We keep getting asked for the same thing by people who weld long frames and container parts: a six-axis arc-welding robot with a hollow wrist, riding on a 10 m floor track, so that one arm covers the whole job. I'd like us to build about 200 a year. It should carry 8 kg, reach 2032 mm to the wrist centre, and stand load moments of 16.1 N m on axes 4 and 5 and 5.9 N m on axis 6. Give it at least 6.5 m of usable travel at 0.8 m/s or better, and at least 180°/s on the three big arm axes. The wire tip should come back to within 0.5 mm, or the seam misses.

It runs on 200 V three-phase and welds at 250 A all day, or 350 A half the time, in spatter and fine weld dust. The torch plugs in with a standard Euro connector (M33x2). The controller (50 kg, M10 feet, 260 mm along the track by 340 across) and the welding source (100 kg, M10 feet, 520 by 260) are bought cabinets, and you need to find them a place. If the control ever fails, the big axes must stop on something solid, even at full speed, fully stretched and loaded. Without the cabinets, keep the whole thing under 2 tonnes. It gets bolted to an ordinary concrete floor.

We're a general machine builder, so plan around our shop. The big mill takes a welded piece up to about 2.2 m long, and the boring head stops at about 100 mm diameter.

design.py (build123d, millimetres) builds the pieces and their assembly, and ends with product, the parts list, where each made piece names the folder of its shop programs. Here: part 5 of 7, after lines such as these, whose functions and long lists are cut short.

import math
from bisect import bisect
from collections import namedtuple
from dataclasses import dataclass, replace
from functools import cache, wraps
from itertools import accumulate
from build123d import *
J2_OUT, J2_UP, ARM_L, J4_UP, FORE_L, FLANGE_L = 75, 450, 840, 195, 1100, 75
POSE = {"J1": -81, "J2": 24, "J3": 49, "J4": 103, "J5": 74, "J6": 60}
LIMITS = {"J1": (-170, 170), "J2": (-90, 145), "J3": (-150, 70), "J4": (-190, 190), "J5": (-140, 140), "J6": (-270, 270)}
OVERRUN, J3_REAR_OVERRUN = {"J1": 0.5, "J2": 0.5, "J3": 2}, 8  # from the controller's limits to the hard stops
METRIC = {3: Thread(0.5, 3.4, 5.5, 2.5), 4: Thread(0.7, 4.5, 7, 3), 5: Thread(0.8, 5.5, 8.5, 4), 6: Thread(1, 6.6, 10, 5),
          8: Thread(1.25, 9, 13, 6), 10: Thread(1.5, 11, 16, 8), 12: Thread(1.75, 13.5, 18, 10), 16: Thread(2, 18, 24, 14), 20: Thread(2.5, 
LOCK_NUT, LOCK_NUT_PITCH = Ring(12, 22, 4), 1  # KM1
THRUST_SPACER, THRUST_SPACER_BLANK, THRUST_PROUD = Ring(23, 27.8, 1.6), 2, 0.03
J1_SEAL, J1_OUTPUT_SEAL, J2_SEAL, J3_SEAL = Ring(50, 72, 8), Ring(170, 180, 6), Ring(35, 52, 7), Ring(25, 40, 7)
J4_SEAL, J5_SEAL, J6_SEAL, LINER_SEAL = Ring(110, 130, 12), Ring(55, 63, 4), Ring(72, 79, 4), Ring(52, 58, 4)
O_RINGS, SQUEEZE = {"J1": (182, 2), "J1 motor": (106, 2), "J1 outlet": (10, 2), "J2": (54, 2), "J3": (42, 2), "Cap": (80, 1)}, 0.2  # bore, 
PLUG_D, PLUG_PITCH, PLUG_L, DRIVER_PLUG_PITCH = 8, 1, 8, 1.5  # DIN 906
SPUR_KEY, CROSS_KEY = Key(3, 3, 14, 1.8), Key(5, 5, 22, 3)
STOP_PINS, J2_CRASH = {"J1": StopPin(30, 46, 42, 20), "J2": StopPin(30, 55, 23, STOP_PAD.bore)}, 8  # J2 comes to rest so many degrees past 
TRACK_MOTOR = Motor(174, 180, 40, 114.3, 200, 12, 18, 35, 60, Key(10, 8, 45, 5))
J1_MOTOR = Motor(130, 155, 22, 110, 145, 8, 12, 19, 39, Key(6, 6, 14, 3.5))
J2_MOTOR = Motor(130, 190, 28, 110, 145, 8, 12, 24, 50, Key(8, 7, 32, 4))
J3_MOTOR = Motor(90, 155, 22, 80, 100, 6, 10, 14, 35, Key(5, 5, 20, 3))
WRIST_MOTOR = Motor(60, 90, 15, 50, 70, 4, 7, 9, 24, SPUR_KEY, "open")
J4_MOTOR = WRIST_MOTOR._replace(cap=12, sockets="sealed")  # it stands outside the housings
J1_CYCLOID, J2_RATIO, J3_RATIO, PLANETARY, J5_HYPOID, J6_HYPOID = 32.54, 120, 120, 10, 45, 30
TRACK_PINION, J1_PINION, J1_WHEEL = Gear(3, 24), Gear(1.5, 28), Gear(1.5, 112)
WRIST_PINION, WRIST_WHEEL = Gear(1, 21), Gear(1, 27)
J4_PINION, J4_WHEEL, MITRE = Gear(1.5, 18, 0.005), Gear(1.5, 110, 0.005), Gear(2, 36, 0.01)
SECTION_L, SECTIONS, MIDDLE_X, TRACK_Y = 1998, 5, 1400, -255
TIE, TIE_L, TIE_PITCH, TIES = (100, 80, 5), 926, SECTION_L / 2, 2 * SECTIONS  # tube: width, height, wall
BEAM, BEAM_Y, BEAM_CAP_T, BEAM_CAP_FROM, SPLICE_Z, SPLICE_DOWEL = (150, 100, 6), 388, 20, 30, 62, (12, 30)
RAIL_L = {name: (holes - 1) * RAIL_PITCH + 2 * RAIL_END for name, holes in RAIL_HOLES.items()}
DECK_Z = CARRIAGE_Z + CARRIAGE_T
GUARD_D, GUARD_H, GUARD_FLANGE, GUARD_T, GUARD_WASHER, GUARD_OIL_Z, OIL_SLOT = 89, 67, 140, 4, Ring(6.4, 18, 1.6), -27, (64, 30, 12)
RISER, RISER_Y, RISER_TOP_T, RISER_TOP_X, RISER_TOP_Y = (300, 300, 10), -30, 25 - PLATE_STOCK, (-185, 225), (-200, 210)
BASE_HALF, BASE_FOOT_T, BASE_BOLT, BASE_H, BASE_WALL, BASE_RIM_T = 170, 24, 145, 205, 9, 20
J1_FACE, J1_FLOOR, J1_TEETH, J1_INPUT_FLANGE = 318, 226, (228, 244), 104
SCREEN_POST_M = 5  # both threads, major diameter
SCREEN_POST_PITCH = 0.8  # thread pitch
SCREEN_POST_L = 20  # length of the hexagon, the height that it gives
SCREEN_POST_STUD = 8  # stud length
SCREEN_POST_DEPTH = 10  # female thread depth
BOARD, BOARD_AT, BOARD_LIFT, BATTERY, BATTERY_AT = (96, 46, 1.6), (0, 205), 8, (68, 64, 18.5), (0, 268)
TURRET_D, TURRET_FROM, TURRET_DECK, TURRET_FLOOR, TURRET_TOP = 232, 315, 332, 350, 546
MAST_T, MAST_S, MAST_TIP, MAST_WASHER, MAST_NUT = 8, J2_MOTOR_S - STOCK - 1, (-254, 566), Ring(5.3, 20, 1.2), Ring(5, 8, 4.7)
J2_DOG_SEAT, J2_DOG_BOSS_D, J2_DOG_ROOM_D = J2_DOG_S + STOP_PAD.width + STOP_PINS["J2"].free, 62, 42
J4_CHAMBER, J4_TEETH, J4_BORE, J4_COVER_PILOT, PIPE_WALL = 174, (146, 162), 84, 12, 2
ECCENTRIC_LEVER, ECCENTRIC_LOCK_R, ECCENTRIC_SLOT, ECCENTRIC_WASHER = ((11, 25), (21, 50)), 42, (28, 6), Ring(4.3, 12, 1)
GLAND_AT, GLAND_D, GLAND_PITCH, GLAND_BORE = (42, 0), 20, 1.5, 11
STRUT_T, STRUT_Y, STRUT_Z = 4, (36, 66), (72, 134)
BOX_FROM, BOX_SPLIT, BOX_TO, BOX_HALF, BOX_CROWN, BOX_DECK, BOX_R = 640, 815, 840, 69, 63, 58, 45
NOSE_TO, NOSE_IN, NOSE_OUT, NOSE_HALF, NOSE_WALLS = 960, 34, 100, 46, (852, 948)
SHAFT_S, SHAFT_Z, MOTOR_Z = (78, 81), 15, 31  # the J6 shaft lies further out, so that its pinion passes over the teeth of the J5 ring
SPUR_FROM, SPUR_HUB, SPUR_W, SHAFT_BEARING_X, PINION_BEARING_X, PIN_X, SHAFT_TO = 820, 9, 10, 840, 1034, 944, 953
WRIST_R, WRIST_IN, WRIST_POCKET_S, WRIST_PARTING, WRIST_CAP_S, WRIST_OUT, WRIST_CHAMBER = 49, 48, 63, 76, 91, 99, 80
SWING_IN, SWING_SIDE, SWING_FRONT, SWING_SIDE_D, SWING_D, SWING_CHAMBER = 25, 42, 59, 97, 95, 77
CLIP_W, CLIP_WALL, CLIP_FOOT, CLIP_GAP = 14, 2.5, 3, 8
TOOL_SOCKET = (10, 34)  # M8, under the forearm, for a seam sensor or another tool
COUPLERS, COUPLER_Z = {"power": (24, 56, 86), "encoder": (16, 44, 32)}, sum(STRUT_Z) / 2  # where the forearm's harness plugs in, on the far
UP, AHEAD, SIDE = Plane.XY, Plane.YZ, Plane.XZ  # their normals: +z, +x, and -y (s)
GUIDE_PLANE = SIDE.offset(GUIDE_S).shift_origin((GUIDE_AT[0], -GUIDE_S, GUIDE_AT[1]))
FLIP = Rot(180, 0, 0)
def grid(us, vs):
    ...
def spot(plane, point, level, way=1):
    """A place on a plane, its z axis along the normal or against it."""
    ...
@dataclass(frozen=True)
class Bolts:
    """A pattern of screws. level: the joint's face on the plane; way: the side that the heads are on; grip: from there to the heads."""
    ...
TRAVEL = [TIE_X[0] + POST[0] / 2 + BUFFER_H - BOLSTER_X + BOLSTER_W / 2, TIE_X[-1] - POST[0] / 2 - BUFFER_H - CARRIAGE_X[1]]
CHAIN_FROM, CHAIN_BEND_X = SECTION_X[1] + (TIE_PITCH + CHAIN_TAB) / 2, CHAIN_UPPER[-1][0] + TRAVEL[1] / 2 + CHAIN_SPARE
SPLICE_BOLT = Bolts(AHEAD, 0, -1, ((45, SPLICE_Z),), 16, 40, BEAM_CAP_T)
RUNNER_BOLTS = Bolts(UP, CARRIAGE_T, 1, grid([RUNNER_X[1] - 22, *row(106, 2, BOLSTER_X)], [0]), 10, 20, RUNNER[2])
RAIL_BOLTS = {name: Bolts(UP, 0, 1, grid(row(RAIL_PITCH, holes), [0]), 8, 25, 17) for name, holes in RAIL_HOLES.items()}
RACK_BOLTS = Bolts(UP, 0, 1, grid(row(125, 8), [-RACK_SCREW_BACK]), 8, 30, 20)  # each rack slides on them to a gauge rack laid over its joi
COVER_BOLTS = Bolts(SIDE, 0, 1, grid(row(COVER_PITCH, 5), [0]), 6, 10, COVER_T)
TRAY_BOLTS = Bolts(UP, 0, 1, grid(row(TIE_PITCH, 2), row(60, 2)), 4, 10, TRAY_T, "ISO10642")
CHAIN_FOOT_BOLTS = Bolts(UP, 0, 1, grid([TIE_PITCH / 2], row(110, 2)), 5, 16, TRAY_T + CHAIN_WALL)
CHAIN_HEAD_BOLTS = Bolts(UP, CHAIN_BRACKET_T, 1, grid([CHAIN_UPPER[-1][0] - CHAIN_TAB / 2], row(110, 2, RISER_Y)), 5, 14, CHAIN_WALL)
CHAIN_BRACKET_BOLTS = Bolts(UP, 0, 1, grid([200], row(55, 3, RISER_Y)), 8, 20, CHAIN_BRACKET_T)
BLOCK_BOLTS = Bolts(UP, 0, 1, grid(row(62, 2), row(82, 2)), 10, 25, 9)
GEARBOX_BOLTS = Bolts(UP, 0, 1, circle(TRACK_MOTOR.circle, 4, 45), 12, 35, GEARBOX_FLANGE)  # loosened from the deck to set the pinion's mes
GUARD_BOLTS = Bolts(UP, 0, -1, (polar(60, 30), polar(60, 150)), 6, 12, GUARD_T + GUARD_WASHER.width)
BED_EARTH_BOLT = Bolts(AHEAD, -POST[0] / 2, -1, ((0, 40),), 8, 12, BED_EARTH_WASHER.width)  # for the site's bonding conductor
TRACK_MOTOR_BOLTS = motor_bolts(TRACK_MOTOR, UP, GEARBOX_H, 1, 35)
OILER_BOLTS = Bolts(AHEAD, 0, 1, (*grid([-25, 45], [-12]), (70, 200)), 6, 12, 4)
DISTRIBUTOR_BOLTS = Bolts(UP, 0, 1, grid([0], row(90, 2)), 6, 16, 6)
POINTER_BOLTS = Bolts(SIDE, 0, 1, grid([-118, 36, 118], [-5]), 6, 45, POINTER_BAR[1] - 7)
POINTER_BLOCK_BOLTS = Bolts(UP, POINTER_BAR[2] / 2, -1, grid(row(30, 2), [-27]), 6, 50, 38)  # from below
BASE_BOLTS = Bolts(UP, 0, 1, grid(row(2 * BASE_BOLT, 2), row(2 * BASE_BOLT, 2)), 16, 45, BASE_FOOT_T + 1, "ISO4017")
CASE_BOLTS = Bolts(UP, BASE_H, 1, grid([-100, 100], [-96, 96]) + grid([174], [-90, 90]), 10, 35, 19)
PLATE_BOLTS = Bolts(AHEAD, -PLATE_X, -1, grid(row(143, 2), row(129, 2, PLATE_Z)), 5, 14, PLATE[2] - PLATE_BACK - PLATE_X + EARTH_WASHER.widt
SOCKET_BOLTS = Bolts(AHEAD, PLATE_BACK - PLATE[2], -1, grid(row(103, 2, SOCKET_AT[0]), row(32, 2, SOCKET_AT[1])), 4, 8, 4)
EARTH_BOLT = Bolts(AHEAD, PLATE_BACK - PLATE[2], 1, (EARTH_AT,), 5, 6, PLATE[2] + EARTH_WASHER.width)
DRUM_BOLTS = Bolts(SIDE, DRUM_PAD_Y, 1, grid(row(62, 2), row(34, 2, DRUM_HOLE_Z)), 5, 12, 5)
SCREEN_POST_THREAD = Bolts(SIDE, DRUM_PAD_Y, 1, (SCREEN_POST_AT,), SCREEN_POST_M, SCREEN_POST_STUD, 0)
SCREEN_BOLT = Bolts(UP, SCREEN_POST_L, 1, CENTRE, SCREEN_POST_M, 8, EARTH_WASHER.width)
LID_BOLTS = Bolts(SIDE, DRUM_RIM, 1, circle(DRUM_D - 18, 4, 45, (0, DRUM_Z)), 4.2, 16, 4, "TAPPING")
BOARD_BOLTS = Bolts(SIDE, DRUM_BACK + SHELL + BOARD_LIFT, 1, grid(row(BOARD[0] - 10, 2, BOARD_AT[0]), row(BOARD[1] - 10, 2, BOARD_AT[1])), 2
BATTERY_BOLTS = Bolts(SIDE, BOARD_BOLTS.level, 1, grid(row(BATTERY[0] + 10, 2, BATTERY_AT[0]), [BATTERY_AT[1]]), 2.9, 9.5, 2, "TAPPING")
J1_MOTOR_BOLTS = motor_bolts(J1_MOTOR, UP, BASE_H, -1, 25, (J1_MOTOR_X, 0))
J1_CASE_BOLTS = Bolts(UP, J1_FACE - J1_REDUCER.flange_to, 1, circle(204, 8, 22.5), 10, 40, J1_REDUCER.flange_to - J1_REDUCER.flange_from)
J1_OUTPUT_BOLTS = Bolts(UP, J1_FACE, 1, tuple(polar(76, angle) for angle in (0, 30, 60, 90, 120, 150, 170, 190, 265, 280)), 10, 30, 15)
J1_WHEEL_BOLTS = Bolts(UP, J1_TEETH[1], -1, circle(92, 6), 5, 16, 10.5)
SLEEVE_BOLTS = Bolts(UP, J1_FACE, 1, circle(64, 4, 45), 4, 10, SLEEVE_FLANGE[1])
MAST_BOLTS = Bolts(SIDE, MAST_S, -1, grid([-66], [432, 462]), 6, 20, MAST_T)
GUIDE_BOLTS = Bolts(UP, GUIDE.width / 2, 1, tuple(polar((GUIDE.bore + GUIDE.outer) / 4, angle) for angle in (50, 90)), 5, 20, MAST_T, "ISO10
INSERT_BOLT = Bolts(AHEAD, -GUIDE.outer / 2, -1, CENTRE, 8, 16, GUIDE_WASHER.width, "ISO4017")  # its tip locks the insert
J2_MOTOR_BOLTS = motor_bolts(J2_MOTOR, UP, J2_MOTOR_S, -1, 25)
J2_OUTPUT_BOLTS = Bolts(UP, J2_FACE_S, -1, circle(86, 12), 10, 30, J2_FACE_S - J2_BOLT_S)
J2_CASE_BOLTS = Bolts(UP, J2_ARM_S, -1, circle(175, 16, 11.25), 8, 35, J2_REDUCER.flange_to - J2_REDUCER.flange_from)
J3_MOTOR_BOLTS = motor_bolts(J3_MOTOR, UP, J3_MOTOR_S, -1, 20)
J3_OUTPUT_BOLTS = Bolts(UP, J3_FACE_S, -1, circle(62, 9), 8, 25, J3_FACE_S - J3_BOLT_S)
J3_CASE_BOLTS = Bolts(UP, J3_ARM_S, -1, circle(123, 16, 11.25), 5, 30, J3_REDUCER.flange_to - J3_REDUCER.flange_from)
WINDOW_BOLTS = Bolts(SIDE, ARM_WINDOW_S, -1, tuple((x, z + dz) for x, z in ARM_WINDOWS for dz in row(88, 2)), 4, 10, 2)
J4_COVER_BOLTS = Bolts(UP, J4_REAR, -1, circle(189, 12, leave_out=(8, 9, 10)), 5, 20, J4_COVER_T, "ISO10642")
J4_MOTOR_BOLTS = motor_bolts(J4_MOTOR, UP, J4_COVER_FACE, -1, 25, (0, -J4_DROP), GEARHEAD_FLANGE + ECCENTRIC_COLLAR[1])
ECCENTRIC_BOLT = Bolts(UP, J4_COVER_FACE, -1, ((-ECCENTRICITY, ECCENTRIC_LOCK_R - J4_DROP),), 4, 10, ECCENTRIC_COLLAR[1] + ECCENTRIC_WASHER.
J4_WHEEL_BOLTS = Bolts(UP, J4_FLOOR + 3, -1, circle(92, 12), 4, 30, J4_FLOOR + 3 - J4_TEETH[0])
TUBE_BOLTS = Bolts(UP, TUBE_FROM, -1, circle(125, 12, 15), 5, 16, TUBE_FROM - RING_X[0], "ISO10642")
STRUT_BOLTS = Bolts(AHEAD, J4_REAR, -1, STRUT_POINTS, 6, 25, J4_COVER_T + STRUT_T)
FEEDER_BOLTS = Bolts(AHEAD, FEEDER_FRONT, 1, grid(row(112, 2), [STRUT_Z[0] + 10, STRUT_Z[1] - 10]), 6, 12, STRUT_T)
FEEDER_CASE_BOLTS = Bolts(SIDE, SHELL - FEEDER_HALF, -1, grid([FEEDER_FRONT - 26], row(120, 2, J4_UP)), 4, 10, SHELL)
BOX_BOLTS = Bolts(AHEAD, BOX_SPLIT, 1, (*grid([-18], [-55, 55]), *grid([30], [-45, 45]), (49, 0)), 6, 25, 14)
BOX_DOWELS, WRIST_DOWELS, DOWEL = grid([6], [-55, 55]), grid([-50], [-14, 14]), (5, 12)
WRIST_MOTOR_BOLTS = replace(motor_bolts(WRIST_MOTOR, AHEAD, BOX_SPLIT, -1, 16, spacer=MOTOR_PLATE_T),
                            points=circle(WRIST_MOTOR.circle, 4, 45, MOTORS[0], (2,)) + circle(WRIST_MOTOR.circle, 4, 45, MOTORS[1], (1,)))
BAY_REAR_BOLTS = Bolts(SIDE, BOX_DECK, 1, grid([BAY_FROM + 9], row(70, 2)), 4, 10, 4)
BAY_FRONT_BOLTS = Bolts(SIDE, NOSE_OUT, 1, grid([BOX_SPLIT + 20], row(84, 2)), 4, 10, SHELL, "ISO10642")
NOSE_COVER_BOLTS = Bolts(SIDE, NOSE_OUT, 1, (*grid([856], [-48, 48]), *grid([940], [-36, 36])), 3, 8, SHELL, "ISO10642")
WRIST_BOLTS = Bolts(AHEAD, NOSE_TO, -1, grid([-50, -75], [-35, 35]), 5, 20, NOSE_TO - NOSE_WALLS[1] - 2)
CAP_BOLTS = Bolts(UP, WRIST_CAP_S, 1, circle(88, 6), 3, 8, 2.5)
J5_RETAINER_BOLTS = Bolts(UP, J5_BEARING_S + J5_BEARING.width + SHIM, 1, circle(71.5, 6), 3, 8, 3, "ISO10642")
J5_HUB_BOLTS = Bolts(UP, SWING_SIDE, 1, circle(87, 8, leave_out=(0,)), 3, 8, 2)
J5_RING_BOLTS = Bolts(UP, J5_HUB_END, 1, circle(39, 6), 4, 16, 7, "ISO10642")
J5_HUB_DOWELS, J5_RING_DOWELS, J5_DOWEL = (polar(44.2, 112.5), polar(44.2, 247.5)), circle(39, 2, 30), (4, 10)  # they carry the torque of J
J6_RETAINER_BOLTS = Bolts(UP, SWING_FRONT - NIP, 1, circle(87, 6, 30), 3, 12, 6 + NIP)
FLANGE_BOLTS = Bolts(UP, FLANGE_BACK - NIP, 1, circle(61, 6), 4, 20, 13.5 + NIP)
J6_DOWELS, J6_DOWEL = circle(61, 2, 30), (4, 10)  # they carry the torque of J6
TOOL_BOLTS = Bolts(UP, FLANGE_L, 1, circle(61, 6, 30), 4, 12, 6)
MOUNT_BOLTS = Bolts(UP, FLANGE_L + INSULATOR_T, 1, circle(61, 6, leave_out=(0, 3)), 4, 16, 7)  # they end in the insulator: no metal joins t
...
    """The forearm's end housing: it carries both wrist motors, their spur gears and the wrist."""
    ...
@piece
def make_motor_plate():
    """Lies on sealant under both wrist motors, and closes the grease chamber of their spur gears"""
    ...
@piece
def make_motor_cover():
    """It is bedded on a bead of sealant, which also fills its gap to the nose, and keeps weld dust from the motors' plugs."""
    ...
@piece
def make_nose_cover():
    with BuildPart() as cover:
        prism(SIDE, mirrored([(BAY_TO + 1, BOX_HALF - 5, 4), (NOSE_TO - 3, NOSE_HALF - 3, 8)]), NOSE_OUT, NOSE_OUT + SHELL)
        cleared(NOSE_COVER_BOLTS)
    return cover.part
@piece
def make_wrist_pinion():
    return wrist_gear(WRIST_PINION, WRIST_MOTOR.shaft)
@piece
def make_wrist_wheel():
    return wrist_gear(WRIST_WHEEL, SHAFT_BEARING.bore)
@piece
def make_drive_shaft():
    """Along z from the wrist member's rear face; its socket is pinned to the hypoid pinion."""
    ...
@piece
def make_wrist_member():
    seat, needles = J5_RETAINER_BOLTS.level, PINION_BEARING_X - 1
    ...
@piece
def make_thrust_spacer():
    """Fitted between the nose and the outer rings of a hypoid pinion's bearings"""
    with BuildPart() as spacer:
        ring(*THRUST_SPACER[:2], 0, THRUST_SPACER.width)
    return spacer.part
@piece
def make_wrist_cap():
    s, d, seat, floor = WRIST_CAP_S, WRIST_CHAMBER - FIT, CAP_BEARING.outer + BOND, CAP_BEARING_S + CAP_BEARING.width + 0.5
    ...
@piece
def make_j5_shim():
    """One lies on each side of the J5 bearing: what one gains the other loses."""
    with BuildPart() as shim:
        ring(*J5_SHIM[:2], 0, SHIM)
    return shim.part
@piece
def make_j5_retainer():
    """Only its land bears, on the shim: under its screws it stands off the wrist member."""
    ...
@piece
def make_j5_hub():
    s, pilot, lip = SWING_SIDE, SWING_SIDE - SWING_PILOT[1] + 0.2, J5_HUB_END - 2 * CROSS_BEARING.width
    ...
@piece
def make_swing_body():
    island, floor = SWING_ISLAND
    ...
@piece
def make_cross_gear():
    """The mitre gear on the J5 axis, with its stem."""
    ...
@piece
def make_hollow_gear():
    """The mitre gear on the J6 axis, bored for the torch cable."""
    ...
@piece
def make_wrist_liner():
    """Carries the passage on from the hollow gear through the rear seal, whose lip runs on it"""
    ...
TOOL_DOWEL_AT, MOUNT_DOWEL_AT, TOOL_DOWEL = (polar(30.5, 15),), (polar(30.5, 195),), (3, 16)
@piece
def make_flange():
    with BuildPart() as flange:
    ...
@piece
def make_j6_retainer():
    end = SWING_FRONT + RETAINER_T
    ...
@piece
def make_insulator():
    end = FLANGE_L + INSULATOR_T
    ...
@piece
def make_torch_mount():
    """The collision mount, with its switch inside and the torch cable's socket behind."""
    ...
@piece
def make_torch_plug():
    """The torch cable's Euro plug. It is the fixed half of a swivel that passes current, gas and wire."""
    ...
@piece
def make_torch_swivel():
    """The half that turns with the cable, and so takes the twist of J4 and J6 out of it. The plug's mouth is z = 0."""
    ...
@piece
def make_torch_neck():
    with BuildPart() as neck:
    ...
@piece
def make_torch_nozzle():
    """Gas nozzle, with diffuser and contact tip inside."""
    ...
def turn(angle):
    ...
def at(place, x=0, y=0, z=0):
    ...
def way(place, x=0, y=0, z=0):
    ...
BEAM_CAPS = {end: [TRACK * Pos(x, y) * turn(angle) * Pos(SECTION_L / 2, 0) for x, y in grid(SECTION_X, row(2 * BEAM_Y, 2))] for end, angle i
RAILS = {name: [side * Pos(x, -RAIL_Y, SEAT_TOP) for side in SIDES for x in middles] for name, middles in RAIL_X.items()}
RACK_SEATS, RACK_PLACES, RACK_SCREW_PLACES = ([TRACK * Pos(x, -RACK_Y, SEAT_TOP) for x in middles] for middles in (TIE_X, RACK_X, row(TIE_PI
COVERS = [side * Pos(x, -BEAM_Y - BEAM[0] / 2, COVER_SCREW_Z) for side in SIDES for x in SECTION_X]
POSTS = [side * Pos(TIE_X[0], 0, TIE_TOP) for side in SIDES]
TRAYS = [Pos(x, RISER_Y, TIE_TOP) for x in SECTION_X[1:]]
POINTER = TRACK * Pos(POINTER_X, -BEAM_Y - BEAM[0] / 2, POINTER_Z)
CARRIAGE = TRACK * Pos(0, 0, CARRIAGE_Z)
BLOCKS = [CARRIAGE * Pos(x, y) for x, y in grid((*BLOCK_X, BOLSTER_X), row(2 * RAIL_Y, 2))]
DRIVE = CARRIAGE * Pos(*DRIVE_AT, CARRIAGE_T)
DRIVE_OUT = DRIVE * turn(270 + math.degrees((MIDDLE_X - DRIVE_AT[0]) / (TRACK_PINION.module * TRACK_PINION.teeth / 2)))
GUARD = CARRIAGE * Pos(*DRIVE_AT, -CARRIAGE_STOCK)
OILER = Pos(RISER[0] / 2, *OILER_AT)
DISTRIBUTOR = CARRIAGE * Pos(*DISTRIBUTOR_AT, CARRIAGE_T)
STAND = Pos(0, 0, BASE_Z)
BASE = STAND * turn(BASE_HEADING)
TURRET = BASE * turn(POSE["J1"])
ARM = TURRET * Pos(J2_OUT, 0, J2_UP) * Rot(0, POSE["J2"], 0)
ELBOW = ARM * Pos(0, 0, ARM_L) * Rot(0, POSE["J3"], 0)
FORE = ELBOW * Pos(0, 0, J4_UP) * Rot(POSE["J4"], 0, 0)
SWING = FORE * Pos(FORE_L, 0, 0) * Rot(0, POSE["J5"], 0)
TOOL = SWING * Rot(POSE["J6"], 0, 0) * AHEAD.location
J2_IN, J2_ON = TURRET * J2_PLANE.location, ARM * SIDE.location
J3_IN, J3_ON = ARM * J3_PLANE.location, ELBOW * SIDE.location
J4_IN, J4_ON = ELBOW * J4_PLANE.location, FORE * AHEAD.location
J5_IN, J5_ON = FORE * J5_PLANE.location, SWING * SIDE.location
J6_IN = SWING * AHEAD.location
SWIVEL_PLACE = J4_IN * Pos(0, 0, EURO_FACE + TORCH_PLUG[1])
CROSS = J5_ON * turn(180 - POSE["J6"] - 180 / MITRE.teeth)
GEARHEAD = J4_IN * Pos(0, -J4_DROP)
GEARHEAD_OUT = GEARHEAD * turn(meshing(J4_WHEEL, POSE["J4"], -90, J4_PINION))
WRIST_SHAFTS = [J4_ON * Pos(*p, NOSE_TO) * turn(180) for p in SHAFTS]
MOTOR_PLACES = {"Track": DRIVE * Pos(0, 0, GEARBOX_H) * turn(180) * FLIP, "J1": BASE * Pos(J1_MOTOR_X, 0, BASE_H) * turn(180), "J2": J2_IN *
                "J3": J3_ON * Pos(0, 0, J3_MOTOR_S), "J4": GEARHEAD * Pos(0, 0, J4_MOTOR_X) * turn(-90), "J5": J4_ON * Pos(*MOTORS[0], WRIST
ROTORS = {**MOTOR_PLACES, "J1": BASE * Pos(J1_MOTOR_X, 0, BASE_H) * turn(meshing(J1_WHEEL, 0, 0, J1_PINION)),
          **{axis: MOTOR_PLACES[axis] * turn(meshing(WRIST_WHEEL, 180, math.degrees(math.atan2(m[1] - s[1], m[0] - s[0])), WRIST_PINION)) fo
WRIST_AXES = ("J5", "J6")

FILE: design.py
NEEDLE_BEARINGS = [shaft * Pos(0, 0, PINION_BEARING_X - NOSE_TO) for shaft in WRIST_SHAFTS]
SCREEN_POST_PLACE = BASE * SCREEN_POST_THREAD.seat()
BOARD_PLACE = BASE * spot(SIDE, BOARD_AT, BOARD_BOLTS.level)
BATTERY_PLACE = BASE * spot(SIDE, BATTERY_AT, BATTERY_BOLTS.level)
BRACKETS = {"base": BASE * spot(UP, (0, 0), BASE_H, -1), "turret": TURRET * Pos(0, 0, TURRET_FLOOR)}
RISER_FOOT = Pos(0, RISER_Y, DECK_Z)
CLIP_FRAMES = {"base": ("carriage", BRACKETS["base"]), "turret": ("turret", BRACKETS["turret"]), "mast": ("turret", TURRET), "neck": ("elbow", ELBOW), "far neck": ("elbow", ELBOW),
               "box": ("forearm", FORE), "nose": ("forearm", FORE), "head": ("carriage", STAND), "source head": ("carriage", STAND), "power coupler": ("elbow", ELBOW), "encoder coupler": ("elbow", ELBOW),
               **dict.fromkeys(DECK_CLIPS, ("carriage", CARRIAGE)), **dict.fromkeys(RISER_CLIPS, ("carriage", RISER_FOOT))}
PLUG_FRAMES = [("carriage", BASE), ("turret", TURRET), *2 * [("upper arm", J2_ON)], *2 * [("upper arm", J3_IN)], ("elbow", J4_IN), ("forearm", J5_IN), ("forearm", FORE), *2 * [("swing", SWING)]]
TWIN_CLAMPS = [ARM * bolt.seat() for bolt in ARM_CLAMP_BOLTS]
GUIDE_PLACE = TURRET * GUIDE_PLANE.location
J2_DOG = ARM * spot(SIDE, J2_DOG_AT, J2_DOG_SEAT, -1)
STOP_PADS = [J2_DOG * Pos(0, 0, STOP_PINS["J2"].free), *(ARM * place for place in J3_STOP_BOLTS.places())]


def clip_place(name):
    return CLIP_FRAMES[name][1] * CLIPS[name].bolt.seat() * turn(CLIPS[name].angle)


def tool_socket_place():
    """It lies in its clip, mouth ahead."""
    beside, high = loop_centre(TOOL_SOCKET[0])
    return clip_place("nose") * spot(SIDE, (beside, high), CLIP_W / 2 + 4)


def coupler_place(use):
    """It stands upright in its clamp, mouth down."""
    d, _, x = COUPLERS[use]
    beside, high = loop_centre(d)
    return ELBOW * Pos(x - beside, STRUT_Y[0] + STRUT_T + high, COUPLER_Z - CLIP_W / 2 - 1) * FLIP


def clips_of(d):
    return [name for name, each in CLIPS.items() if each.d == d]


def clip_copy(name):
    return f"Loop clamp {CLIPS[name].d}-{clips_of(CLIPS[name].d).index(name) + 1}"


def set_screw(bore, length):
    return Bolts(AHEAD, bore / 2 + SPUR_KEY.height - SPUR_KEY.depth + length, 1, ((0, SPUR_HUB / 2),), 4, length, 0, "ISO4026")


def squeezed(name, face, side):
    """The middle of an O-ring that lies on one side of the face that presses it."""
    return Pos(0, 0, face + side * (1 - SQUEEZE) * O_RINGS[name][1] / 2)


def second_dowel(points, level, way=1):
    """The place of a pair's diamond pin, with x along the line between the two."""
    (u0, v0), (u1, v1) = points
    return Pos(u1, v1, level) * turn(math.degrees(math.atan2(v1 - v0, u1 - u0))) * spot(UP, (0, 0), 0, way)


def washer_place(bolt):
    return bolt.places()[0] * Pos(0, 0, -END_WASHERS[bolt.d].width)


# What each pattern of screws holds: its body, the pattern, and where it stands.
FASTENINGS = {
    **{name: ("bed", RAIL_BOLTS[name], places) for name, places in RAILS.items()}, "racks": ("bed", RACK_BOLTS, RACK_SCREW_PLACES), "trays": ("bed", TRAY_BOLTS, TRAYS),
    "near covers": ("bed", COVER_BOLTS, COVERS[:SECTIONS]), "far covers": ("bed", COVER_BOLTS, COVERS[SECTIONS:]),
    "chain foot": ("bed", CHAIN_FOOT_BOLTS, TRAYS[:1]), "pointer bar": ("bed", POINTER_BOLTS, [POINTER]), "pointer block": ("bed", POINTER_BLOCK_BOLTS, [POINTER]), "gauge": ("bed", GAUGE_BOLT, [POINTER]),
    "front splices": ("bed", SPLICE_BOLT, BEAM_CAPS["front"][:-2]), "rear splices": ("bed", SPLICE_BOLT, BEAM_CAPS["rear"][2:]),
    "bolster": ("carriage", BLOCK_BOLTS, BLOCKS[4:]), "runners": ("carriage", shifted(RUNNER_BOLTS, RUNNERS), [CARRIAGE]),
    "blocks": ("carriage", BLOCK_BOLTS, BLOCKS[:4]), **{f"gearbox {end}": ("carriage", replace(GEARBOX_BOLTS, points=GEARBOX_BOLTS.points[::3]), [DRIVE * turn(angle)]) for end, angle in (("front", 0), ("rear", 180))},
    "track motor": ("carriage", TRACK_MOTOR_BOLTS, [DRIVE]),

    "track pinion": ("track pinion", TRACK_END_BOLT, [DRIVE_OUT]), "chain bracket": ("carriage", CHAIN_BRACKET_BOLTS, [STAND]), "chain head": ("carriage", CHAIN_HEAD_BOLTS, [STAND]),
    "oiler": ("carriage", OILER_BOLTS, [OILER]), "distributor": ("carriage", DISTRIBUTOR_BOLTS, [DISTRIBUTOR]),
    "base": ("carriage", BASE_BOLTS, [BASE]), "gear case": ("carriage", CASE_BOLTS, [BASE]), "plate": ("carriage", PLATE_BOLTS, [BASE]), "socket": ("carriage", SOCKET_BOLTS, [BASE]),
    "earth": ("carriage", EARTH_BOLT, [BASE]), "drum": ("carriage", DRUM_BOLTS, [BASE]), "lid": ("carriage", LID_BOLTS, [BASE]),
    "screen earth": ("carriage", SCREEN_BOLT, [SCREEN_POST_PLACE]), "board": ("carriage", BOARD_BOLTS, [BASE]), "battery": ("carriage", BATTERY_BOLTS, [BASE]),
    "J1 motor": ("carriage", J1_MOTOR_BOLTS, [BASE]), "J1 case": ("carriage", J1_CASE_BOLTS, [BASE]), "J1 wheel": ("J1 wheel", J1_WHEEL_BOLTS, [BASE]),
    "J1 pinion": ("J1 rotor", J1_END_BOLT, [ROTORS["J1"]]), "J1 output": ("turret", J1_OUTPUT_BOLTS, [TURRET]), "sleeve": ("turret", SLEEVE_BOLTS, [TURRET]),
    "mast": ("turret", MAST_BOLTS, [TURRET]), "J2 motor": ("turret", J2_MOTOR_BOLTS, [J2_IN]), "J2 output": ("turret", J2_OUTPUT_BOLTS, [J2_IN]),
    "J2 case": ("upper arm", J2_CASE_BOLTS, [J2_ON]), "J3 case": ("upper arm", J3_CASE_BOLTS, [J3_IN]), "windows": ("upper arm", WINDOW_BOLTS, [ARM]),
    "J3 output": ("elbow", J3_OUTPUT_BOLTS, [J3_ON]), "J3 motor": ("elbow", J3_MOTOR_BOLTS, [J3_ON]),
    "J4 cover": ("elbow", J4_COVER_BOLTS, [J4_IN]), "J4 motor": ("elbow", J4_MOTOR_BOLTS, [J4_IN]), "J4 eccentric": ("elbow", ECCENTRIC_BOLT, [J4_IN]), "J4 pinion": ("J4 pinion", J4_END_BOLT, [GEARHEAD_OUT]),
    "struts": ("elbow", STRUT_BOLTS, [ELBOW]), "feeder": ("elbow", FEEDER_BOLTS, [ELBOW]), "feeder case": ("elbow", FEEDER_CASE_BOLTS, [ELBOW]),
    "J4 wheel": ("forearm", J4_WHEEL_BOLTS, [J4_ON]), "tube": ("forearm", TUBE_BOLTS, [J4_ON]), "box": ("forearm", BOX_BOLTS, [FORE]),
    "wrist motors": ("forearm", WRIST_MOTOR_BOLTS, [FORE]), "bay rear": ("forearm", BAY_REAR_BOLTS, [FORE]), "bay front": ("forearm", BAY_FRONT_BOLTS, [FORE]),
    "nose cover": ("forearm", NOSE_COVER_BOLTS, [FORE]), "wrist": ("forearm", WRIST_BOLTS, [FORE]), "cap": ("forearm", CAP_BOLTS, [J5_IN]),
    "J5 retainer": ("forearm", J5_RETAINER_BOLTS, [J5_IN]), "J5 hub": ("swing", J5_HUB_BOLTS, [J5_ON]), "J5 ring": ("swing", J5_RING_BOLTS, [J5_ON]),
    "J6 retainer": ("swing", J6_RETAINER_BOLTS, [J6_IN]), "J6 ring": ("cross gear", J6_END_BOLT, [CROSS]), "flange": ("flange", FLANGE_BOLTS, [TOOL]), "insulator": ("flange", TOOL_BOLTS, [TOOL]),
    "torch": ("flange", MOUNT_BOLTS, [TOOL]), "guard": ("carriage", GUARD_BOLTS, [GUARD]), "rear earth": ("bed", BED_EARTH_BOLT, POSTS[:1]), "front earth": ("bed", BED_EARTH_BOLT, POSTS[1:]),
    **{f"{axis} pinion": (f"{axis} rotor", set_screw(WRIST_MOTOR.shaft, 5), [ROTORS[axis] * Pos(0, 0, SPUR_FROM - BOX_SPLIT)]) for axis in ("J5", "J6")},
    **{f"{axis} wheel": (f"{axis} shaft", WHEEL_END_BOLT, [shaft]) for axis, shaft in zip(WRIST_AXES, WRIST_SHAFTS)},
    "base bracket": ("carriage", BRACKET_BOLTS, [BRACKETS["base"]]), "turret bracket": ("turret", BRACKET_BOLTS, [BRACKETS["turret"]]),
    "cable guide": ("turret", GUIDE_BOLTS, [GUIDE_PLACE]), "guide insert": ("turret", INSERT_BOLT, [GUIDE_PLACE]),
    "arm foot clamp": ("upper arm", ARM_CLAMP_BOLTS[0], [ARM]), "arm head clamp": ("upper arm", ARM_CLAMP_BOLTS[1], [ARM]),
    "spur plugs": ("forearm", SPUR_PLUGS, [FORE]), "driver plugs": ("forearm", DRIVER_PLUGS, [FORE]),
    "J3 dogs": ("elbow", J3_DOG_BOLTS, [ELBOW]), "J3 stops": ("upper arm", J3_STOP_BOLTS, [ARM]),
    **{f"{name} clip": (body, CLIPS[name].bolt, [frame]) for name, (body, frame) in CLIP_FRAMES.items()},
    **{f"{name} plug": (body, PLUGS[name], [frame]) for name, (body, frame) in zip(PLUGS, PLUG_FRAMES)},
}
KINDS = {"ISO4762": "Cap screw M", "ISO10642": "Countersunk screw M", "ISO4017": "Hexagon bolt M", "ISO4026": "Set screw M", "TAPPING": "Tapping screw ", "DIN906": "Grease plug "}
Screw = namedtuple("Screw", "holds body size piece name place")


@cache
def all_screws():
    found, counts = [], {}
    for holds, (body, bolts, frames) in FASTENINGS.items():
        name = f"{KINDS[bolts.standard]}{bolts.d:g}x{bolts.length:g}"
        for place in (frame * p for frame in frames for p in bolts.places()):
            counts[name] = counts.get(name, 0) + 1
            found.append(Screw(holds, body, (bolts.standard, bolts.d, bolts.length), name, f"{name}-{counts[name]}", place))
    return found


def screws_of(holds):
    return [screw.name for screw in all_screws() if screw.holds == holds]


def screws(*size):
    return [screw.place * make_screw(*size) for screw in all_screws() if screw.size == size]


# ---------------------------------------------------------------- parts list
YELLOW, DARK, BLUE, BLACK = "#f5c012 paint", "#2b2e35 paint", "#0d55b8 paint", "#17181a paint"
S235, S355, IRON, A356, A6061, C45, GEAR_STEEL = "mild steel S235", "structural steel S355", "cast iron", "aluminium A356", "aluminium 6061-T6", "steel C45", "case-hardening steel 16MnCr5"
MADE = {
    "Foot": (S235, BLUE), "Tie": (S235, BLUE), "Beam": (S235, BLUE), "Beam cap": (S235, BLUE), "Rail seat": (S235, BLUE), "Rack seat": (S235, BLUE), "Stop post": (S235, BLUE),
    "Rack": (C45, "blackened steel"), "Track cover": (S235, "#f6d008 paint"), "Tray": (S235, BLACK), "Pointer bar": (S235, BLACK), "Pointer block": (S235, BLACK), "Pointer": (C45, "blackened steel"),
    "Carriage": (S235, BLACK), "Riser": (S235, BLACK), "Gusset": (S235, BLACK), "Riser top": (S235, BLACK), "Chain bracket": (S235, "zinc steel"), "Track pinion": (GEAR_STEEL, "ground steel"),
    "Pinion guard": ("PA12", "black plastic"), "Plate gasket": ("rubber NBR", "black rubber"),
    "Base": (IRON, DARK), "Gear case": (IRON, DARK), "J1 pinion": (GEAR_STEEL, "ground steel"), "J1 wheel": (GEAR_STEEL, "ground steel"), "J1 sleeve": (C45, "blackened steel"),
    "Connector plate": (S235, DARK), "Harness bracket": (S235, BLACK), "Drum": ("PA12", "#1c1d21 plastic"), "Drum lid": ("PA12", "#1c1d21 plastic"), "Board": ("FR4", "green"),
    "Turret": (IRON, YELLOW), "Mast": (S235, BLACK), "Upper arm": (A356, YELLOW), "Window cover": (S235, YELLOW),
    "Elbow": (A356, YELLOW), "J4 cover": (A6061, YELLOW), "J4 pinion": (GEAR_STEEL, "ground steel"), "J4 wheel": (GEAR_STEEL, "ground steel"),
    "J4 spindle": (C45, "blackened steel"), "J4 shim": ("steel DC01", "steel"), "Guide pipe": ("phenolic laminate", "#2a211c plastic"), "Wire collar": ("PA12", "black plastic"), "Strut": (S235, "zinc steel"),
    "Forearm": (A356, YELLOW), "Nose": (A356, YELLOW), "Motor cover": ("PA12", YELLOW), "Nose cover": ("aluminium 5052-H32", YELLOW),
    "Wrist pinion": (GEAR_STEEL, "ground steel"), "Wrist wheel": (GEAR_STEEL, "ground steel"), "Drive shaft": (C45, "blackened steel"),
    "Wrist member": (A356, DARK), "Wrist cap": (A6061, DARK), "J5 shim": ("steel DC01", "steel"), "J5 retainer": (C45, "blackened steel"), "J5 hub": (C45, "blackened steel"), "Swing body": (A356, DARK),
    "Cross gear": (GEAR_STEEL, "ground steel"), "Hollow gear": (GEAR_STEEL, "ground steel"), "Wrist liner": (C45, "blackened steel"),
    "Flange": (C45, "blackened steel"), "J6 retainer": (A6061, DARK), "Insulator": ("phenolic laminate", "#2a211c plastic"),
    "Bolster": (S235, BLACK), "Runner": (S235, BLACK), "Bearer": (S235, BLACK), "Outrigger": (S235, BLACK), "Platform": (S235, BLACK), "Shelf leg": (S235, BLACK), "Shelf": (S235, BLACK),
    "Stop pad": ("TPU", "#e8b818 plastic"), "J4 eccentric": (C45, "blackened steel"), "J4 liner": ("PA12", "black plastic"), "Motor plate": ("steel DC01", "steel"),
    "Shelf rail": (S235, BLACK), "Shelf rung": (S235, BLACK), "Cable guide": (A6061, DARK), "Guide insert": ("silicone", "#b5484a rubber"),
    "Thrust spacer": ("steel DC01", "ground steel"), "J1 stop pin": (S355, "blackened steel"), "J2 stop pin": (S355, "blackened steel"),
}
SERVOS = {"Track": (TRACK_MOTOR, "2.5 kW 12 N m 3000 rpm", 20000), "J1": (J1_MOTOR, "1.5 kW 4.8 N m 5000 rpm", 8500), "J2": (J2_MOTOR, "2.5 kW 9 N m 4500 rpm", 12500),
          "J3": (J3_MOTOR, "1 kW 3.2 N m 5000 rpm", 4800), "J4": (J4_MOTOR, "IP67 0.4 kW 0.8 N m 5000 rpm", 1300), "Wrist": (WRIST_MOTOR, "0.4 kW 0.8 N m 5000 rpm", 1300)}

def bought(name, material, finish, grams, part=None):
    """A bought piece, with the tapped holes of its model."""
    holes = [(hole, place) for hole in FEATURES.get(id(part), []) if hole.get("tap") for place in hole["places"]]
    threads = [{"male": False, "d": h["tap"], "pitch": h["pitch"], "from": at(p), "to": at(p, z=-h["deep"])} for h, p in holes]
    return {"bought": name, "material": material, "finish": finish, "grams": round(grams, 1), **({"threads": threads} if threads else {})}


def stud(d, length, fine=0, start=0):
    return {"threads": [{"male": True, "d": d, "pitch": fine or METRIC[d].pitch, "from": [0, 0, start], "to": [0, 0, -length]}]}


def parts_list():
    pieces = {name: {"folder": name.lower().replace(" ", "_"), "material": material, "finish": finish} for name, (material, finish) in MADE.items()}
    for screw in all_screws():
        standard, d, length = screw.size
        finish = YELLOW if screw.holds == "J3 stops" else "zinc steel" if standard == "ISO4017" else "blackened steel"  # the stops' screws are sealed with paint
        pieces[screw.piece] = {"bought": f"{standard} {'' if standard == 'TAPPING' else 'M'}{d:g}x{length:g}", "finish": finish}
    for axis, (motor, rating, grams) in SERVOS.items():
        name = f"AC servomotor {motor.side} square, 200 V {rating} at most, with shaft seal, 24 V spring brake and absolute encoder"
        pieces |= {f"{axis} motor stator": bought(name, "steel", BLACK, 0.6 * grams), f"{axis} motor rotor": bought(name, "steel", "ground steel", 0.23 * grams, make_motor_rotor(motor)),
                   f"{axis} motor brake": bought(name, "steel", "zinc steel", 0.14 * grams), f"{axis} motor encoder": bought(name, "PBT-GF30", "#c8202a plastic", 0.03 * grams)}
    for axis, name, grams in (("J1", "hollow cycloidal reducer 222, rotary shaft seal at its output, 32.54 to 1, 490 N m", 14600), ("J2", "sealed cycloidal reducer 189, 121 to 1, 784 N m", 9300), ("J3", "sealed cycloidal reducer 133, 121 to 1, 245 N m", 3800)):
        name += ", with angular-contact main bearings"
        pieces |= {f"{axis} reducer case": bought(name, "steel", "blackened steel", 0.38 * grams, make_reducer_case(axis)),
                   f"{axis} reducer carrier": bought(name, "steel", "blackened steel", 0.56 * grams, make_reducer_carrier(axis)),
                   f"{axis} reducer input": bought(name, "steel", "ground steel", 0.06 * grams, make_reducer_input(axis))}
    pieces["J1 reducer seal"] = bought(pieces["J1 reducer case"]["bought"], "rubber NBR", "black rubber", 30)
    for unit, name, grams, case, output in (("Track gearbox", "planetary gearbox 160, 10 to 1, 300 N m", 15000, make_track_gearbox_case(), make_track_gearbox_output()),
                                            ("J4 gearhead", "planetary gearbox 50, 10 to 1, 12 N m, 3 arcmin", 550, None, make_gearhead_output())):
        pieces |= {f"{unit} case": bought(name, "steel", BLACK, 0.65 * grams, case), f"{unit} output": bought(name, "steel", "ground steel", 0.31 * grams, output), f"{unit} sun": bought(name, "steel", "ground steel", 0.04 * grams)}
    for axis, ratio, grams in (("J5", J5_HYPOID, 190), ("J6", J6_HYPOID, 150)):
        name = f"hypoid reducer set {ratio} to 1, offset {SHAFT_Z}, lapped as a pair"
        pieces |= {f"{axis} hypoid ring": bought(name, "steel", "ground steel", grams),
                   f"{axis} hypoid pinion": bought(name, "steel", "ground steel", 150) | stud(LOCK_NUT.bore, NOSE_TO - SHAFT_TO - 1, LOCK_NUT_PITCH, THRUST_SPACER.width + LOCK_NUT_PITCH)}
    for unit, name, grams in (("J1 bearing", "thin section bearing 60 x 78 x 10, radial, 11.4 kN", 103), ("J4 bearing", "thin section bearing 100 x 125 x 13, radial, 18.3 kN", 306)):
        pieces |= {f"{unit} outer ring": bought(name, "bearing steel", "ground steel", 0.47 * grams), f"{unit} inner ring": bought(name, "bearing steel", "ground steel", 0.41 * grams),
                   f"{unit} balls": bought(name, "steel balls in a brass cage", "brass", 0.12 * grams)}
    for unit, name, grams in (("J5 bearing", "crossed roller bearing 50 x 66 x 8, 7.2 kN", 80), ("J6 bearing", "crossed roller bearing 70 x 81 x 5, 5 kN", 46),
                              ("Thrust bearing", "sealed angular-contact ball bearing 7001, 12 x 28 x 8, 30 degrees, 5.8 kN, matched for preload", 21),
                              ("Cross bearing", "sealed angular-contact ball bearing 7902, 15 x 28 x 7, 25 degrees, 4.5 kN, matched for preload", 16)):
        pieces |= {f"{unit} {side} ring": bought(name, "bearing steel", "ground steel", share * grams) for side, share in (("outer", 0.6), ("inner", 0.4))}
    for unit, name in (("Shaft bearing", "BEARING 6900"), ("Cap bearing", "BEARING 6805")):
        pieces |= {f"{unit} {side} ring": {"bought": name} for side in ("outer", "inner")}
    for name, (size, grams) in zip((*POSE, "Liner"), ((J1_SEAL, 36), (J2_SEAL, 17), (J3_SEAL, 11), (J4_SEAL, 100), (J5_SEAL, 5), (J6_SEAL, 6), (LINER_SEAL, 4))):
        pieces[f"{name} seal"] = bought("rotary shaft seal {} x {} x {}, type A, nbr".format(*size), "rubber NBR", "black rubber", grams)
    guide, oiler, feeder = "profile rail and carriage 35, flanged, cut to length, 49.5 kN", "electric oiler 2 l, 24 V 20 W", "robot wire feeder, four rolls insulated from its case, 24 V 100 W, with gas valve and Euro socket"
    torch, connector = "air-cooled robot MIG torch 350 A, 45 degree neck, with collision mount", "heavy-duty connector 16B in an EMC housing, 72 poles and a leading PE contact, 250 V 10 A"
    needles = "drawn cup needle bearing HK1412, 14 x 20 x 12"
    swivel, euro = "Euro torch plug with a rotary union for 350 A, two control poles, gas and wire", {"d": EURO_THREAD, "pitch": EURO_PITCH}
    drive = bought(feeder, "aluminium", "#25272a paint", 5100, make_feeder_drive())
    drive["threads"].append(euro | {"male": True, "from": [EURO_FACE, 0, J4_UP], "to": [EURO_FACE + EURO_THREAD_L, 0, J4_UP]})
    return pieces | {
        **{f"Grease plug {d}x{length}": bought(f"taper screw plug DIN906 M{d}x{pitch:g}, steel, hexagon socket {d // 2}", S235, "blackened steel", grams) | stud(d, length, pitch)
           for d, pitch, length, grams in ((PLUG_D, PLUG_PITCH, PLUG_L, 2.5), (DRIVER_PLUGS.d, DRIVER_PLUG_PITCH, DRIVER_PLUGS.length, 6))},
        "Lock nut": bought("slotted lock nut KM1, 12 x 1, with thread locker", "steel", "blackened steel", 7)
        | {"threads": [{"male": False, "d": LOCK_NUT.bore, "pitch": LOCK_NUT_PITCH, "from": [0, 0, 0], "to": [0, 0, -LOCK_NUT.width]}]},
        "Cross washer": bought("hardened end washer {} x {} x {}".format(*CROSS_WASHER), "steel", "zinc steel", 4.6),
        "Power coupler": bought("sealed cable coupler M23, 11 crimp contacts and a leading PE contact bonded to the shell, 300 V 8 A", "brass", "nickel", 90),
        "Encoder coupler": bought("sealed cable coupler M12, 12 poles, screened", "brass", "nickel", 35), "Tool socket": bought("sealed cable coupler M8, 3 poles, with cap", "brass", "nickel", 10),
        **{f"{name} O-ring": {"bought": "ORING {}x{}".format(*size), "material": "rubber NBR"} for name, size in O_RINGS.items()},
        "Needle bearing cup": bought(needles, "case-hardened sheet steel", "bright steel", 6),
        "Needle bearing needles": bought(needles, "bearing steel 100Cr6 needles in a steel cage", "bright steel", 4.5),
        "Cross shim": bought("shim ring DIN988 15 x 21 x 0.5", "steel", "steel", 0.6),
        **{f"{axis} dowel": {"bought": "ISO2338 {}x{}".format(*size)} for axis, size in (("J4", DOWEL), ("J5", J5_DOWEL), ("J6", J6_DOWEL))},
        **{name: bought(guide, "bearing steel", "ground steel", 6.3 * length) for name, length in RAIL_L.items()}, "Guide block": bought(guide, "bearing steel", "ground steel", 1560, make_block()),
        "Energy chain": bought("enclosed energy chain 150 x 70, R 150, with end brackets, sold ready harnessed with a 4x4 and a 4x10 cable, a screened 16x0.34 safety cable, a 95 mm2 work lead, a gas and an air hose",
                               "PA6-GF30", "#2f3134 plastic", 37000),
        "Buffer": bought("rubber buffer 100 x 60 M16 with steel end plates, stud 45 mm", "rubber NR", "black rubber", 1010) | stud(BUFFER_STUD.d, BUFFER_STUD.length),
        "Oiler pump": bought(oiler, "steel", BLACK, 2200), "Oiler tank": bought(oiler, "PA6", "#5a574c plastic", 400),
        "Oiler cap": bought(oiler, "PA6", "#e8b818 plastic", 20), "Oiler gauge": bought(oiler, "steel", "white paint", 60),
        "Oil distributor": bought("metering oil distributor, 5 outlets", "aluminium", "#77797c paint", 400),
        **{f"{name} washer": bought("wide washer {} x {} x {}".format(*size), "steel", "zinc steel", grams)
           for name, size, grams in (("Guard", GUARD_WASHER, 2.8), ("Eccentric", ECCENTRIC_WASHER, 0.8), ("Mast", MAST_WASHER, 2.8))},
        "Mast nut": {"bought": "ISO4032 M5", "finish": "zinc steel"},
        "Splice dowel": {"bought": "ISO2338 {}x{}".format(*SPLICE_DOWEL)},
        **{name: bought("hardened and ground diamond dowel pin {} x {}, shank p6, head g6".format(*size), "steel", "ground steel", grams)
           for name, size, grams in (("Diamond pin", SPLICE_DOWEL, 22), ("Case diamond pin", CASE_DOWEL, 6.3), ("J4 diamond pin", DOWEL, 1.5), ("Forearm diamond pin", DOWEL, 1.5), ("J5 diamond pin", J5_DOWEL, 0.8))},
        "Base washer": {"bought": "ISO7089 M16"}, "Guide washer": {"bought": "ISO7089 M8", "finish": "zinc steel"}, "Case dowel": {"bought": "ISO2338 {}x{}".format(*CASE_DOWEL)}, "Dowel": {"bought": "ISO2338 {}x{}".format(*DOWEL)},
        "Pin": {"bought": "ISO2338 {}x{}".format(*TOOL_DOWEL)},
        **{name: bought("parallel key DIN6885 A {} x {} x {}, steel C45".format(*key), C45, "steel", grams) for name, key, grams in (("Key", CROSS_KEY, 4.1), ("Spur key", SPUR_KEY, 1.1))},
        **{f"End washer M{d}": bought("hardened end washer {} x {} x {}".format(*END_WASHERS[d]), "steel", "zinc steel", grams) for d, grams in ((3, 1), (5, 1.5), (8, 17), (12, 70))},
        "Earth lock washer": bought("serrated lock washer DIN6798 A 5.3", "spring steel", "zinc steel", 0.3), "Bed lock washer": bought("serrated lock washer DIN6798 A 8.4", "spring steel", "zinc steel", 0.8),
        "Screen post": bought("male-female hexagon standoff M5 x 20 + 8, 8 across flats, brass", "brass", "brass", 9.15)
        | {"threads": [{"male": male, "d": SCREEN_POST_M, "pitch": SCREEN_POST_PITCH, "from": [0, 0, start], "to": [0, 0, finish]}
                       for male, start, finish in ((True, -1.5 * SCREEN_POST_PITCH, -SCREEN_POST_STUD), (False, SCREEN_POST_L, SCREEN_POST_L - SCREEN_POST_DEPTH))]},
        "Socket": bought(connector, "aluminium", "#8d9094 paint", 350), "Hood": bought(connector, "aluminium", "#8d9094 paint", 450),
        "Battery": bought("battery holder with lugs and 4 x AA cells, 6 V", "ABS", "black plastic", 130),
        "Feeder case": bought(feeder, "PC-ABS V0", "#a9acab plastic", 900), "Feeder drive": drive,
        "Torch plug": bought(swivel, "brass", "black plastic", 220) | {"threads": [euro | {"male": False, "from": [0, 0, 0], "to": [0, 0, EURO_THREAD_L + EURO_PITCH]}]},
        "Torch swivel": bought(swivel, "brass", "black plastic", 160),
        "Torch mount": bought(torch, "aluminium", "#25272a paint", 700), "Torch neck": bought(torch, "brass", "chrome", 450), "Torch nozzle": bought(torch, "copper", "copper", 150),
        **{f"Loop clamp {d}": bought(f"loop clamp for a {d} mm bundle, M5", "PA6-GF30", "black plastic", d / 5) for d in sorted({each.d for each in CLIPS.values()})},
        "Twin clamp": bought("twin hose clamp in two halves, 16 and 24 mm, M6", "PP", "black plastic", 20),
        "Gland": bought("short cable gland with M20 fine thread", "PA6", "black plastic", 7) | stud(GLAND_D, GLAND_THREAD.length, GLAND_PITCH),
    }


def copies(name, count, first=1):
    return [f"{name}-{k}" for k in range(first, first + count)]


def one(*names, number=1):
    return [f"{name}-{number}" for name in names]


def dowels(name, number=1):
    return one(f"{name} dowel", f"{name} diamond pin", number=number)


def motor_parts(axis, *parts):
    size, number = ("Wrist", WRIST_AXES.index(axis) + 1) if axis in WRIST_AXES else (axis, 1)
    return one(*(f"{size} motor {part}" for part in parts or ("stator", "rotor", "brake", "encoder")), number=number)


def stator(axis):
    return motor_parts(axis, "stator", "brake", "encoder")


def rotor(axis):
    return motor_parts(axis, "rotor")[0]


def bodies():
    found = {
        "bed": [],
        "carriage": [*one("Carriage", "Riser", "Riser top", "Chain bracket", "Energy chain", "Track gearbox case", "Oiler pump", "Oiler tank", "Oiler cap", "Oiler gauge", "Oil distributor", "Base", "Gear case",
                          "J1 reducer case", "J1 reducer seal", "J1 bearing outer ring", "J1 bearing balls", "J1 seal", "Connector plate", "Plate gasket", "Socket", "Hood", "Drum", "Drum lid", "Board", "Battery", "Harness bracket", "Pinion guard"),
                     "Screen post-1", *copies("Earth lock washer", 6), *copies("Guard washer", 2), *one("J1 O-ring", "J1 motor O-ring"), *copies("Gusset", 4), *copies("Guide block", len(BLOCKS)), *copies("Base washer", 4), *dowels("Case"),
                     *one("Bolster", "Platform", "Shelf", "J1 stop pin"), *copies("Runner", 2), *copies("Bearer", 3), *copies("Outrigger", 2), *copies("Shelf leg", 6), *copies("Shelf rail", 4), *copies("Shelf rung", 3), *stator("Track"), *stator("J1")],
        "track pinion": one("Track pinion", "Track gearbox output", "End washer M12"), "Track rotor": [rotor("Track"), "Track gearbox sun-1"],
        "J1 wheel": one("J1 wheel", "J1 reducer input", "J1 bearing inner ring"), "J1 rotor": [rotor("J1"), *one("J1 pinion", "End washer M8")],
        "turret": [*one("Turret", "J1 reducer carrier", "J1 sleeve", "J1 outlet O-ring", "J2 reducer carrier", "J2 seal", "J2 O-ring", "Mast", "Mast washer", "Mast nut", "Cable guide", "Guide insert", "Guide washer"), "Harness bracket-2", *stator("J2")], "J2 rotor": [rotor("J2"), "J2 reducer input-1"],
        "upper arm": [*one("Upper arm", "J2 reducer case", "J3 reducer case", "J2 stop pin"), *copies("Window cover", 2), *copies("Twin clamp", 2), *copies("Stop pad", len(STOP_PADS))],
        "elbow": [*one("Elbow", "J3 reducer carrier", "J3 seal", "J3 O-ring", "Gland", "J4 cover", "J4 gearhead case", "Feeder case", "Feeder drive"), *copies("J4 seal", 2),
                  *one("Torch plug", "J4 eccentric", "Eccentric washer", "J4 liner", "Power coupler", "Encoder coupler"), *dowels("J4"),
                  *copies("J4 bearing outer ring", 2), *copies("J4 bearing balls", 2), *copies("Strut", 2), *stator("J3"), *stator("J4")],
        "torch swivel": one("Torch swivel"), "J3 rotor": [rotor("J3"), "J3 reducer input-1"], "J4 pinion": one("J4 pinion", "J4 gearhead output", "End washer M5"), "J4 rotor": [rotor("J4"), "J4 gearhead sun-1"],
        "forearm": [*one("Forearm", "J4 spindle", "J4 wheel", "J4 shim", "Guide pipe", "Wire collar", "Nose", "Tool socket", "Motor cover", "Nose cover", "Wrist member", "Wrist cap", "J5 retainer", "J5 seal", "J5 bearing outer ring"),
                    *copies("J4 bearing inner ring", 2), *copies("Shaft bearing outer ring", 2), *copies("Thrust bearing outer ring", 4), *copies("Needle bearing cup", 2), *copies("Needle bearing needles", 2),
                    *one("Cap O-ring", "Cap bearing outer ring", "Motor plate"), *copies("J5 shim", 2), *copies("Thrust spacer", 2), *copies("Dowel", 2), *copies("Forearm diamond pin", 2), *stator("J5"), *stator("J6")],
        "swing": [*one("Swing body", "J5 hub", "J5 bearing inner ring", "J5 hypoid ring", "J6 bearing outer ring", "J6 retainer", "J6 seal", "Liner seal"), *copies("Cross bearing outer ring", 2), *dowels("J5"), *dowels("J5", 2)],
        "cross gear": [*one("Cross gear", "J6 hypoid ring", "Cross washer", "Cap bearing inner ring"), *copies("Key", 2), *copies("Cross shim", 2), *copies("Cross bearing inner ring", 2)],
        "flange": [*one("Flange", "Hollow gear", "Wrist liner", "J6 bearing inner ring", "Insulator", "Torch mount", "Torch neck", "Torch nozzle"), "Pin-3", *copies("J6 dowel", 2)],
    }
    for k, axis in enumerate(("J5", "J6"), 1):
        found[f"{axis} shaft"] = [f"{axis} hypoid pinion-1", *one("Drive shaft", "Wrist wheel", "Spur key", "End washer M3", "Pin", "Lock nut", "Shaft bearing inner ring", number=k), *copies("Thrust bearing inner ring", 2, 2 * k - 1)]
        found[f"{axis} rotor"] = [rotor(axis), f"Wrist pinion-{k}"]
    for screw in all_screws():
        found[screw.body].append(screw.name)
    for name, (body, _) in CLIP_FRAMES.items():
        found[body].append(clip_copy(name))
    return found


def of_section(name, k):
    """The two copies that a section of the bed has of a piece."""
    return copies(name, 2, 2 * k + 1)

def joins():
    # The faces of J1 sleeve, J4 cover, gearhead and wheel, J5 hub, J6 retainer, flange, motor plate and nose cover have no room for an O-ring: they are screwed up on a film of flange sealant, which is no piece
    bed, bearers, legs, sills, rails = [], copies("Bearer", 3), copies("Shelf leg", 6), copies("Shelf rail", 2), copies("Shelf rail", 2, 3)
    for k in range(SECTIONS):
        beams = of_section("Beam", k)
        bed += [*grid(of_section("Tie", k), beams), *zip(of_section("Rail seat", k), beams), *grid(of_section("Rack seat", k), beams[:1]),
                *zip(of_section("Beam cap", k), beams), *zip(of_section("Beam cap", SECTIONS + k), beams)]
    welds = [*bed, *((foot, f"Tie-{k // 2 + 1}") for k, foot in enumerate(copies("Foot", 2 * TIES))), ("Stop post-1", "Tie-1"), ("Stop post-2", f"Tie-{TIES}"),
             *grid(bearers, [*copies("Runner", 2), "Platform-1"]), *grid(copies("Outrigger", 2), [bearers[-1], "Platform-1"]),
             *grid(sills, ["Platform-1"]), *zip(legs, 3 * sills), *zip(legs, 3 * rails), *grid(rails, [*copies("Shelf rung", 3), "Shelf-1"]),
             ("Riser-1", "Carriage-1"), ("Riser top-1", "Riser-1"), *((gusset, other) for gusset in copies("Gusset", 4) for other in one("Riser", "Carriage"))]  # MAG fillets
    pressed = [*zip(one("J1 seal", "J2 seal", "J3 seal", "J4 seal", "J5 seal", "J6 seal", "Pointer", "Wrist liner"), one("Gear case", "Turret", "Elbow", "Elbow", "Wrist member", "J6 retainer", "Pointer block", "Hollow gear")),
               *grid(dowels("Case"), ["Base-1"]), *zip([*copies("Dowel", 2), *copies("Forearm diamond pin", 2)], 2 * one("Forearm", "Wrist member")),
               *zip(copies("Pin", 3), [*copies("Drive shaft", 2), "Flange-1"]), one("J1 bearing inner ring", "J1 wheel"), ("J4 bearing inner ring-2", "J4 spindle-1"),
               *grid(copies("Cross bearing outer ring", 2), ["J5 hub-1"]), one("Cap bearing inner ring", "J6 hypoid ring"), one("Liner seal", "Swing body"), one("Guide insert", "Cable guide"),
               *(pair for k in range(SECTIONS - 1) for pair in zip(one("Splice dowel", "Diamond pin", number=k + 1), of_section("Beam cap", SECTIONS + k))),
               *zip(copies("Stop pad", len(STOP_PADS)), ["J2 stop pin-1", *screws_of("J3 stops")]),
               *((cup, "Wrist member-1") for cup in copies("Needle bearing cup", 2)), ("J4 seal-2", "J4 cover-1"), *grid(dowels("J5"), ["Swing body-1"]), *grid(dowels("J5", 2), ["J5 hub-1"]),
               *grid(dowels("J4"), ["Elbow-1"]), *grid(copies("J6 dowel", 2), ["Hollow gear-1"])]
    glued = [one("Guide pipe", "Nose"), one("Wire collar", "Guide pipe"), one("J4 liner", "J4 cover"), one("J1 stop pin", "Gear case"), one("J2 stop pin", "Upper arm"),
             one("J1 bearing outer ring", "Gear case"), *grid(copies("J4 bearing outer ring", 2), ["Elbow-1"])]
    clamped = [*((f"{use.title()} coupler-1", clip_copy(f"{use} coupler")) for use in COUPLERS), ("Tool socket-1", clip_copy("nose"))]
    return [[*pair, kind] for kind, pairs in (("weld", welds), ("press", pressed), ("glue", glued), ("clamp", clamped)) for pair in pairs]


# ---------------------------------------------------------------- motion
def joints():
    hinge = lambda name, on, moves, place, sense=1: {"name": name, "type": "hinge", "on": on, "moves": moves, "at": at(place), "axis": way(place, z=sense)}
    links = ["carriage", "turret", "upper arm", "elbow", "forearm", "swing", "flange"]
    axes = [(BASE, J1_FACE, 1), (J2_IN, 0, -1), (J3_IN, 0, -1), (J4_IN, J4_SEAT_X, 1), (J5_IN, 0, -1), (J6_IN, SWING_FRONT, 1)]
    shafts = [("track pinion", "carriage", DRIVE), ("J1 wheel", "carriage", BASE * Pos(0, 0, J1_FLOOR)), ("J4 pinion", "elbow", GEARHEAD * Pos(0, 0, J4_TEETH[0])),
              ("J5 shaft", "forearm", WRIST_SHAFTS[0]), ("J6 shaft", "forearm", WRIST_SHAFTS[1]), ("cross gear", "swing", CROSS * Pos(0, 0, WRIST_IN)),
              *((f"{axis} rotor", on, place) for (axis, place), on in zip(MOTOR_PLACES.items(), ["carriage", "carriage", "turret", "elbow", "elbow", "forearm", "forearm"]))]
    # The hinges' ranges are the controller's, those of J5 and J6 with the torch cable fitted. J1 to J3 have hard stops beyond them.
    return [{"name": "Track", "type": "slide", "on": "bed", "moves": "carriage", "at": [CHAIN_FROM, RISER_Y, CHAIN_LOW], "axis": [1, 0, 0], "range": TRAVEL, "flexes": "Energy chain-1"},
            *(hinge(name, on, moves, place * Pos(0, 0, z), sense) | {"range": [limit - POSE[name] for limit in LIMITS[name]]} for name, on, moves, (place, z, sense) in zip(POSE, links, links[1:], axes)),
            *(hinge(name, on, name, place) for name, on, place in shafts), hinge("torch swivel", "elbow", "torch swivel", SWIVEL_PLACE) | {"slack": True}]


def stops():
    dogs = [*(("J1", limit, "Turret-1", "J1 stop pin-1") for limit in LIMITS["J1"]), *(("J2", limit, "Stop pad-1", "Turret-1") for limit in LIMITS["J2"])]
    return [*({"joint": "Track", "at": end, "between": [plate, buffer]} for end, plate, buffer in zip(TRAVEL, one("Bolster", "Carriage"), copies("Buffer", 2))),
            *({"joint": axis, "at": limit + math.copysign(OVERRUN[axis], limit) - POSE[axis], "between": met} for axis, limit, *met in dogs),
            *({"joint": "J3", "at": stop - POSE["J3"], "between": met} for stop, *met in zip(J3_STOPS_AT, screws_of("J3 dogs"), copies("Stop pad", 2, 2)))]


def couples():
    stage = lambda follows, drive, ratio, a, b, unit=False: {"follows": follows, "drive": drive, "ratio": ratio, "between": [a, b], **({"unit": True} if unit else {})}
    return [stage("track pinion", "Track", -math.degrees(2 / (TRACK_PINION.module * TRACK_PINION.teeth)), "Track pinion-1", "Rack-4"),
            stage("Track rotor", "track pinion", PLANETARY, "Track gearbox sun-1", "Track gearbox output-1", True),
            stage("J1 wheel", "J1", -J1_CYCLOID, "J1 reducer input-1", "J1 reducer carrier-1", True),
            stage("J1 rotor", "J1 wheel", -J1_WHEEL.teeth / J1_PINION.teeth, "J1 pinion-1", "J1 wheel-1"),
            stage("J2 rotor", "J2", J2_RATIO, "J2 reducer input-1", "J2 reducer case-1", True),
            stage("J3 rotor", "J3", -J3_RATIO, "J3 reducer input-1", "J3 reducer carrier-1", True),
            stage("J4 pinion", "J4", -J4_WHEEL.teeth / J4_PINION.teeth, "J4 pinion-1", "J4 wheel-1"),
            stage("J4 rotor", "J4 pinion", PLANETARY, "J4 gearhead sun-1", "J4 gearhead output-1", True),
            stage("J5 shaft", "J5", J5_HYPOID, "J5 hypoid pinion-1", "J5 hypoid ring-1", True),
            stage("cross gear", "J6", -1, "Cross gear-1", "Hollow gear-1"),
            stage("J6 shaft", "cross gear", J6_HYPOID, "J6 hypoid pinion-1", "J6 hypoid ring-1", True),
            *(stage(f"{axis} rotor", f"{axis} shaft", -WRIST_WHEEL.teeth / WRIST_PINION.teeth, f"Wrist pinion-{k}", f"Wrist wheel-{k}") for k, axis in enumerate(("J5", "J6"), 1))]


# Rated and peak force or torque at the joint, and speed: the motor's torque through its gearing, less losses, within the reducer's rating.
# At their peaks the J5 pinion thrusts with 3.1 kN on a bearing that takes 9 kN standing, J6 puts 1.4 kN on the cap's bearing (2.9) and 1.9 kN on the cross pair (5), and its keys bear 81 MPa.
WRIST_LOADS = {"J4": 16.1, "J5": 16.1, "J6": 5.9}  # the moments that a tool may ask, N m
RATINGS = {"Track": (3000, 6000, 1000), "J1": (490, 1225, 210), "J2": (784, 1960, 210), "J3": (245, 612, 220), "J4": (44, 110, 430), "J5": (30, 60, 450), "J6": (19, 28, 720)}
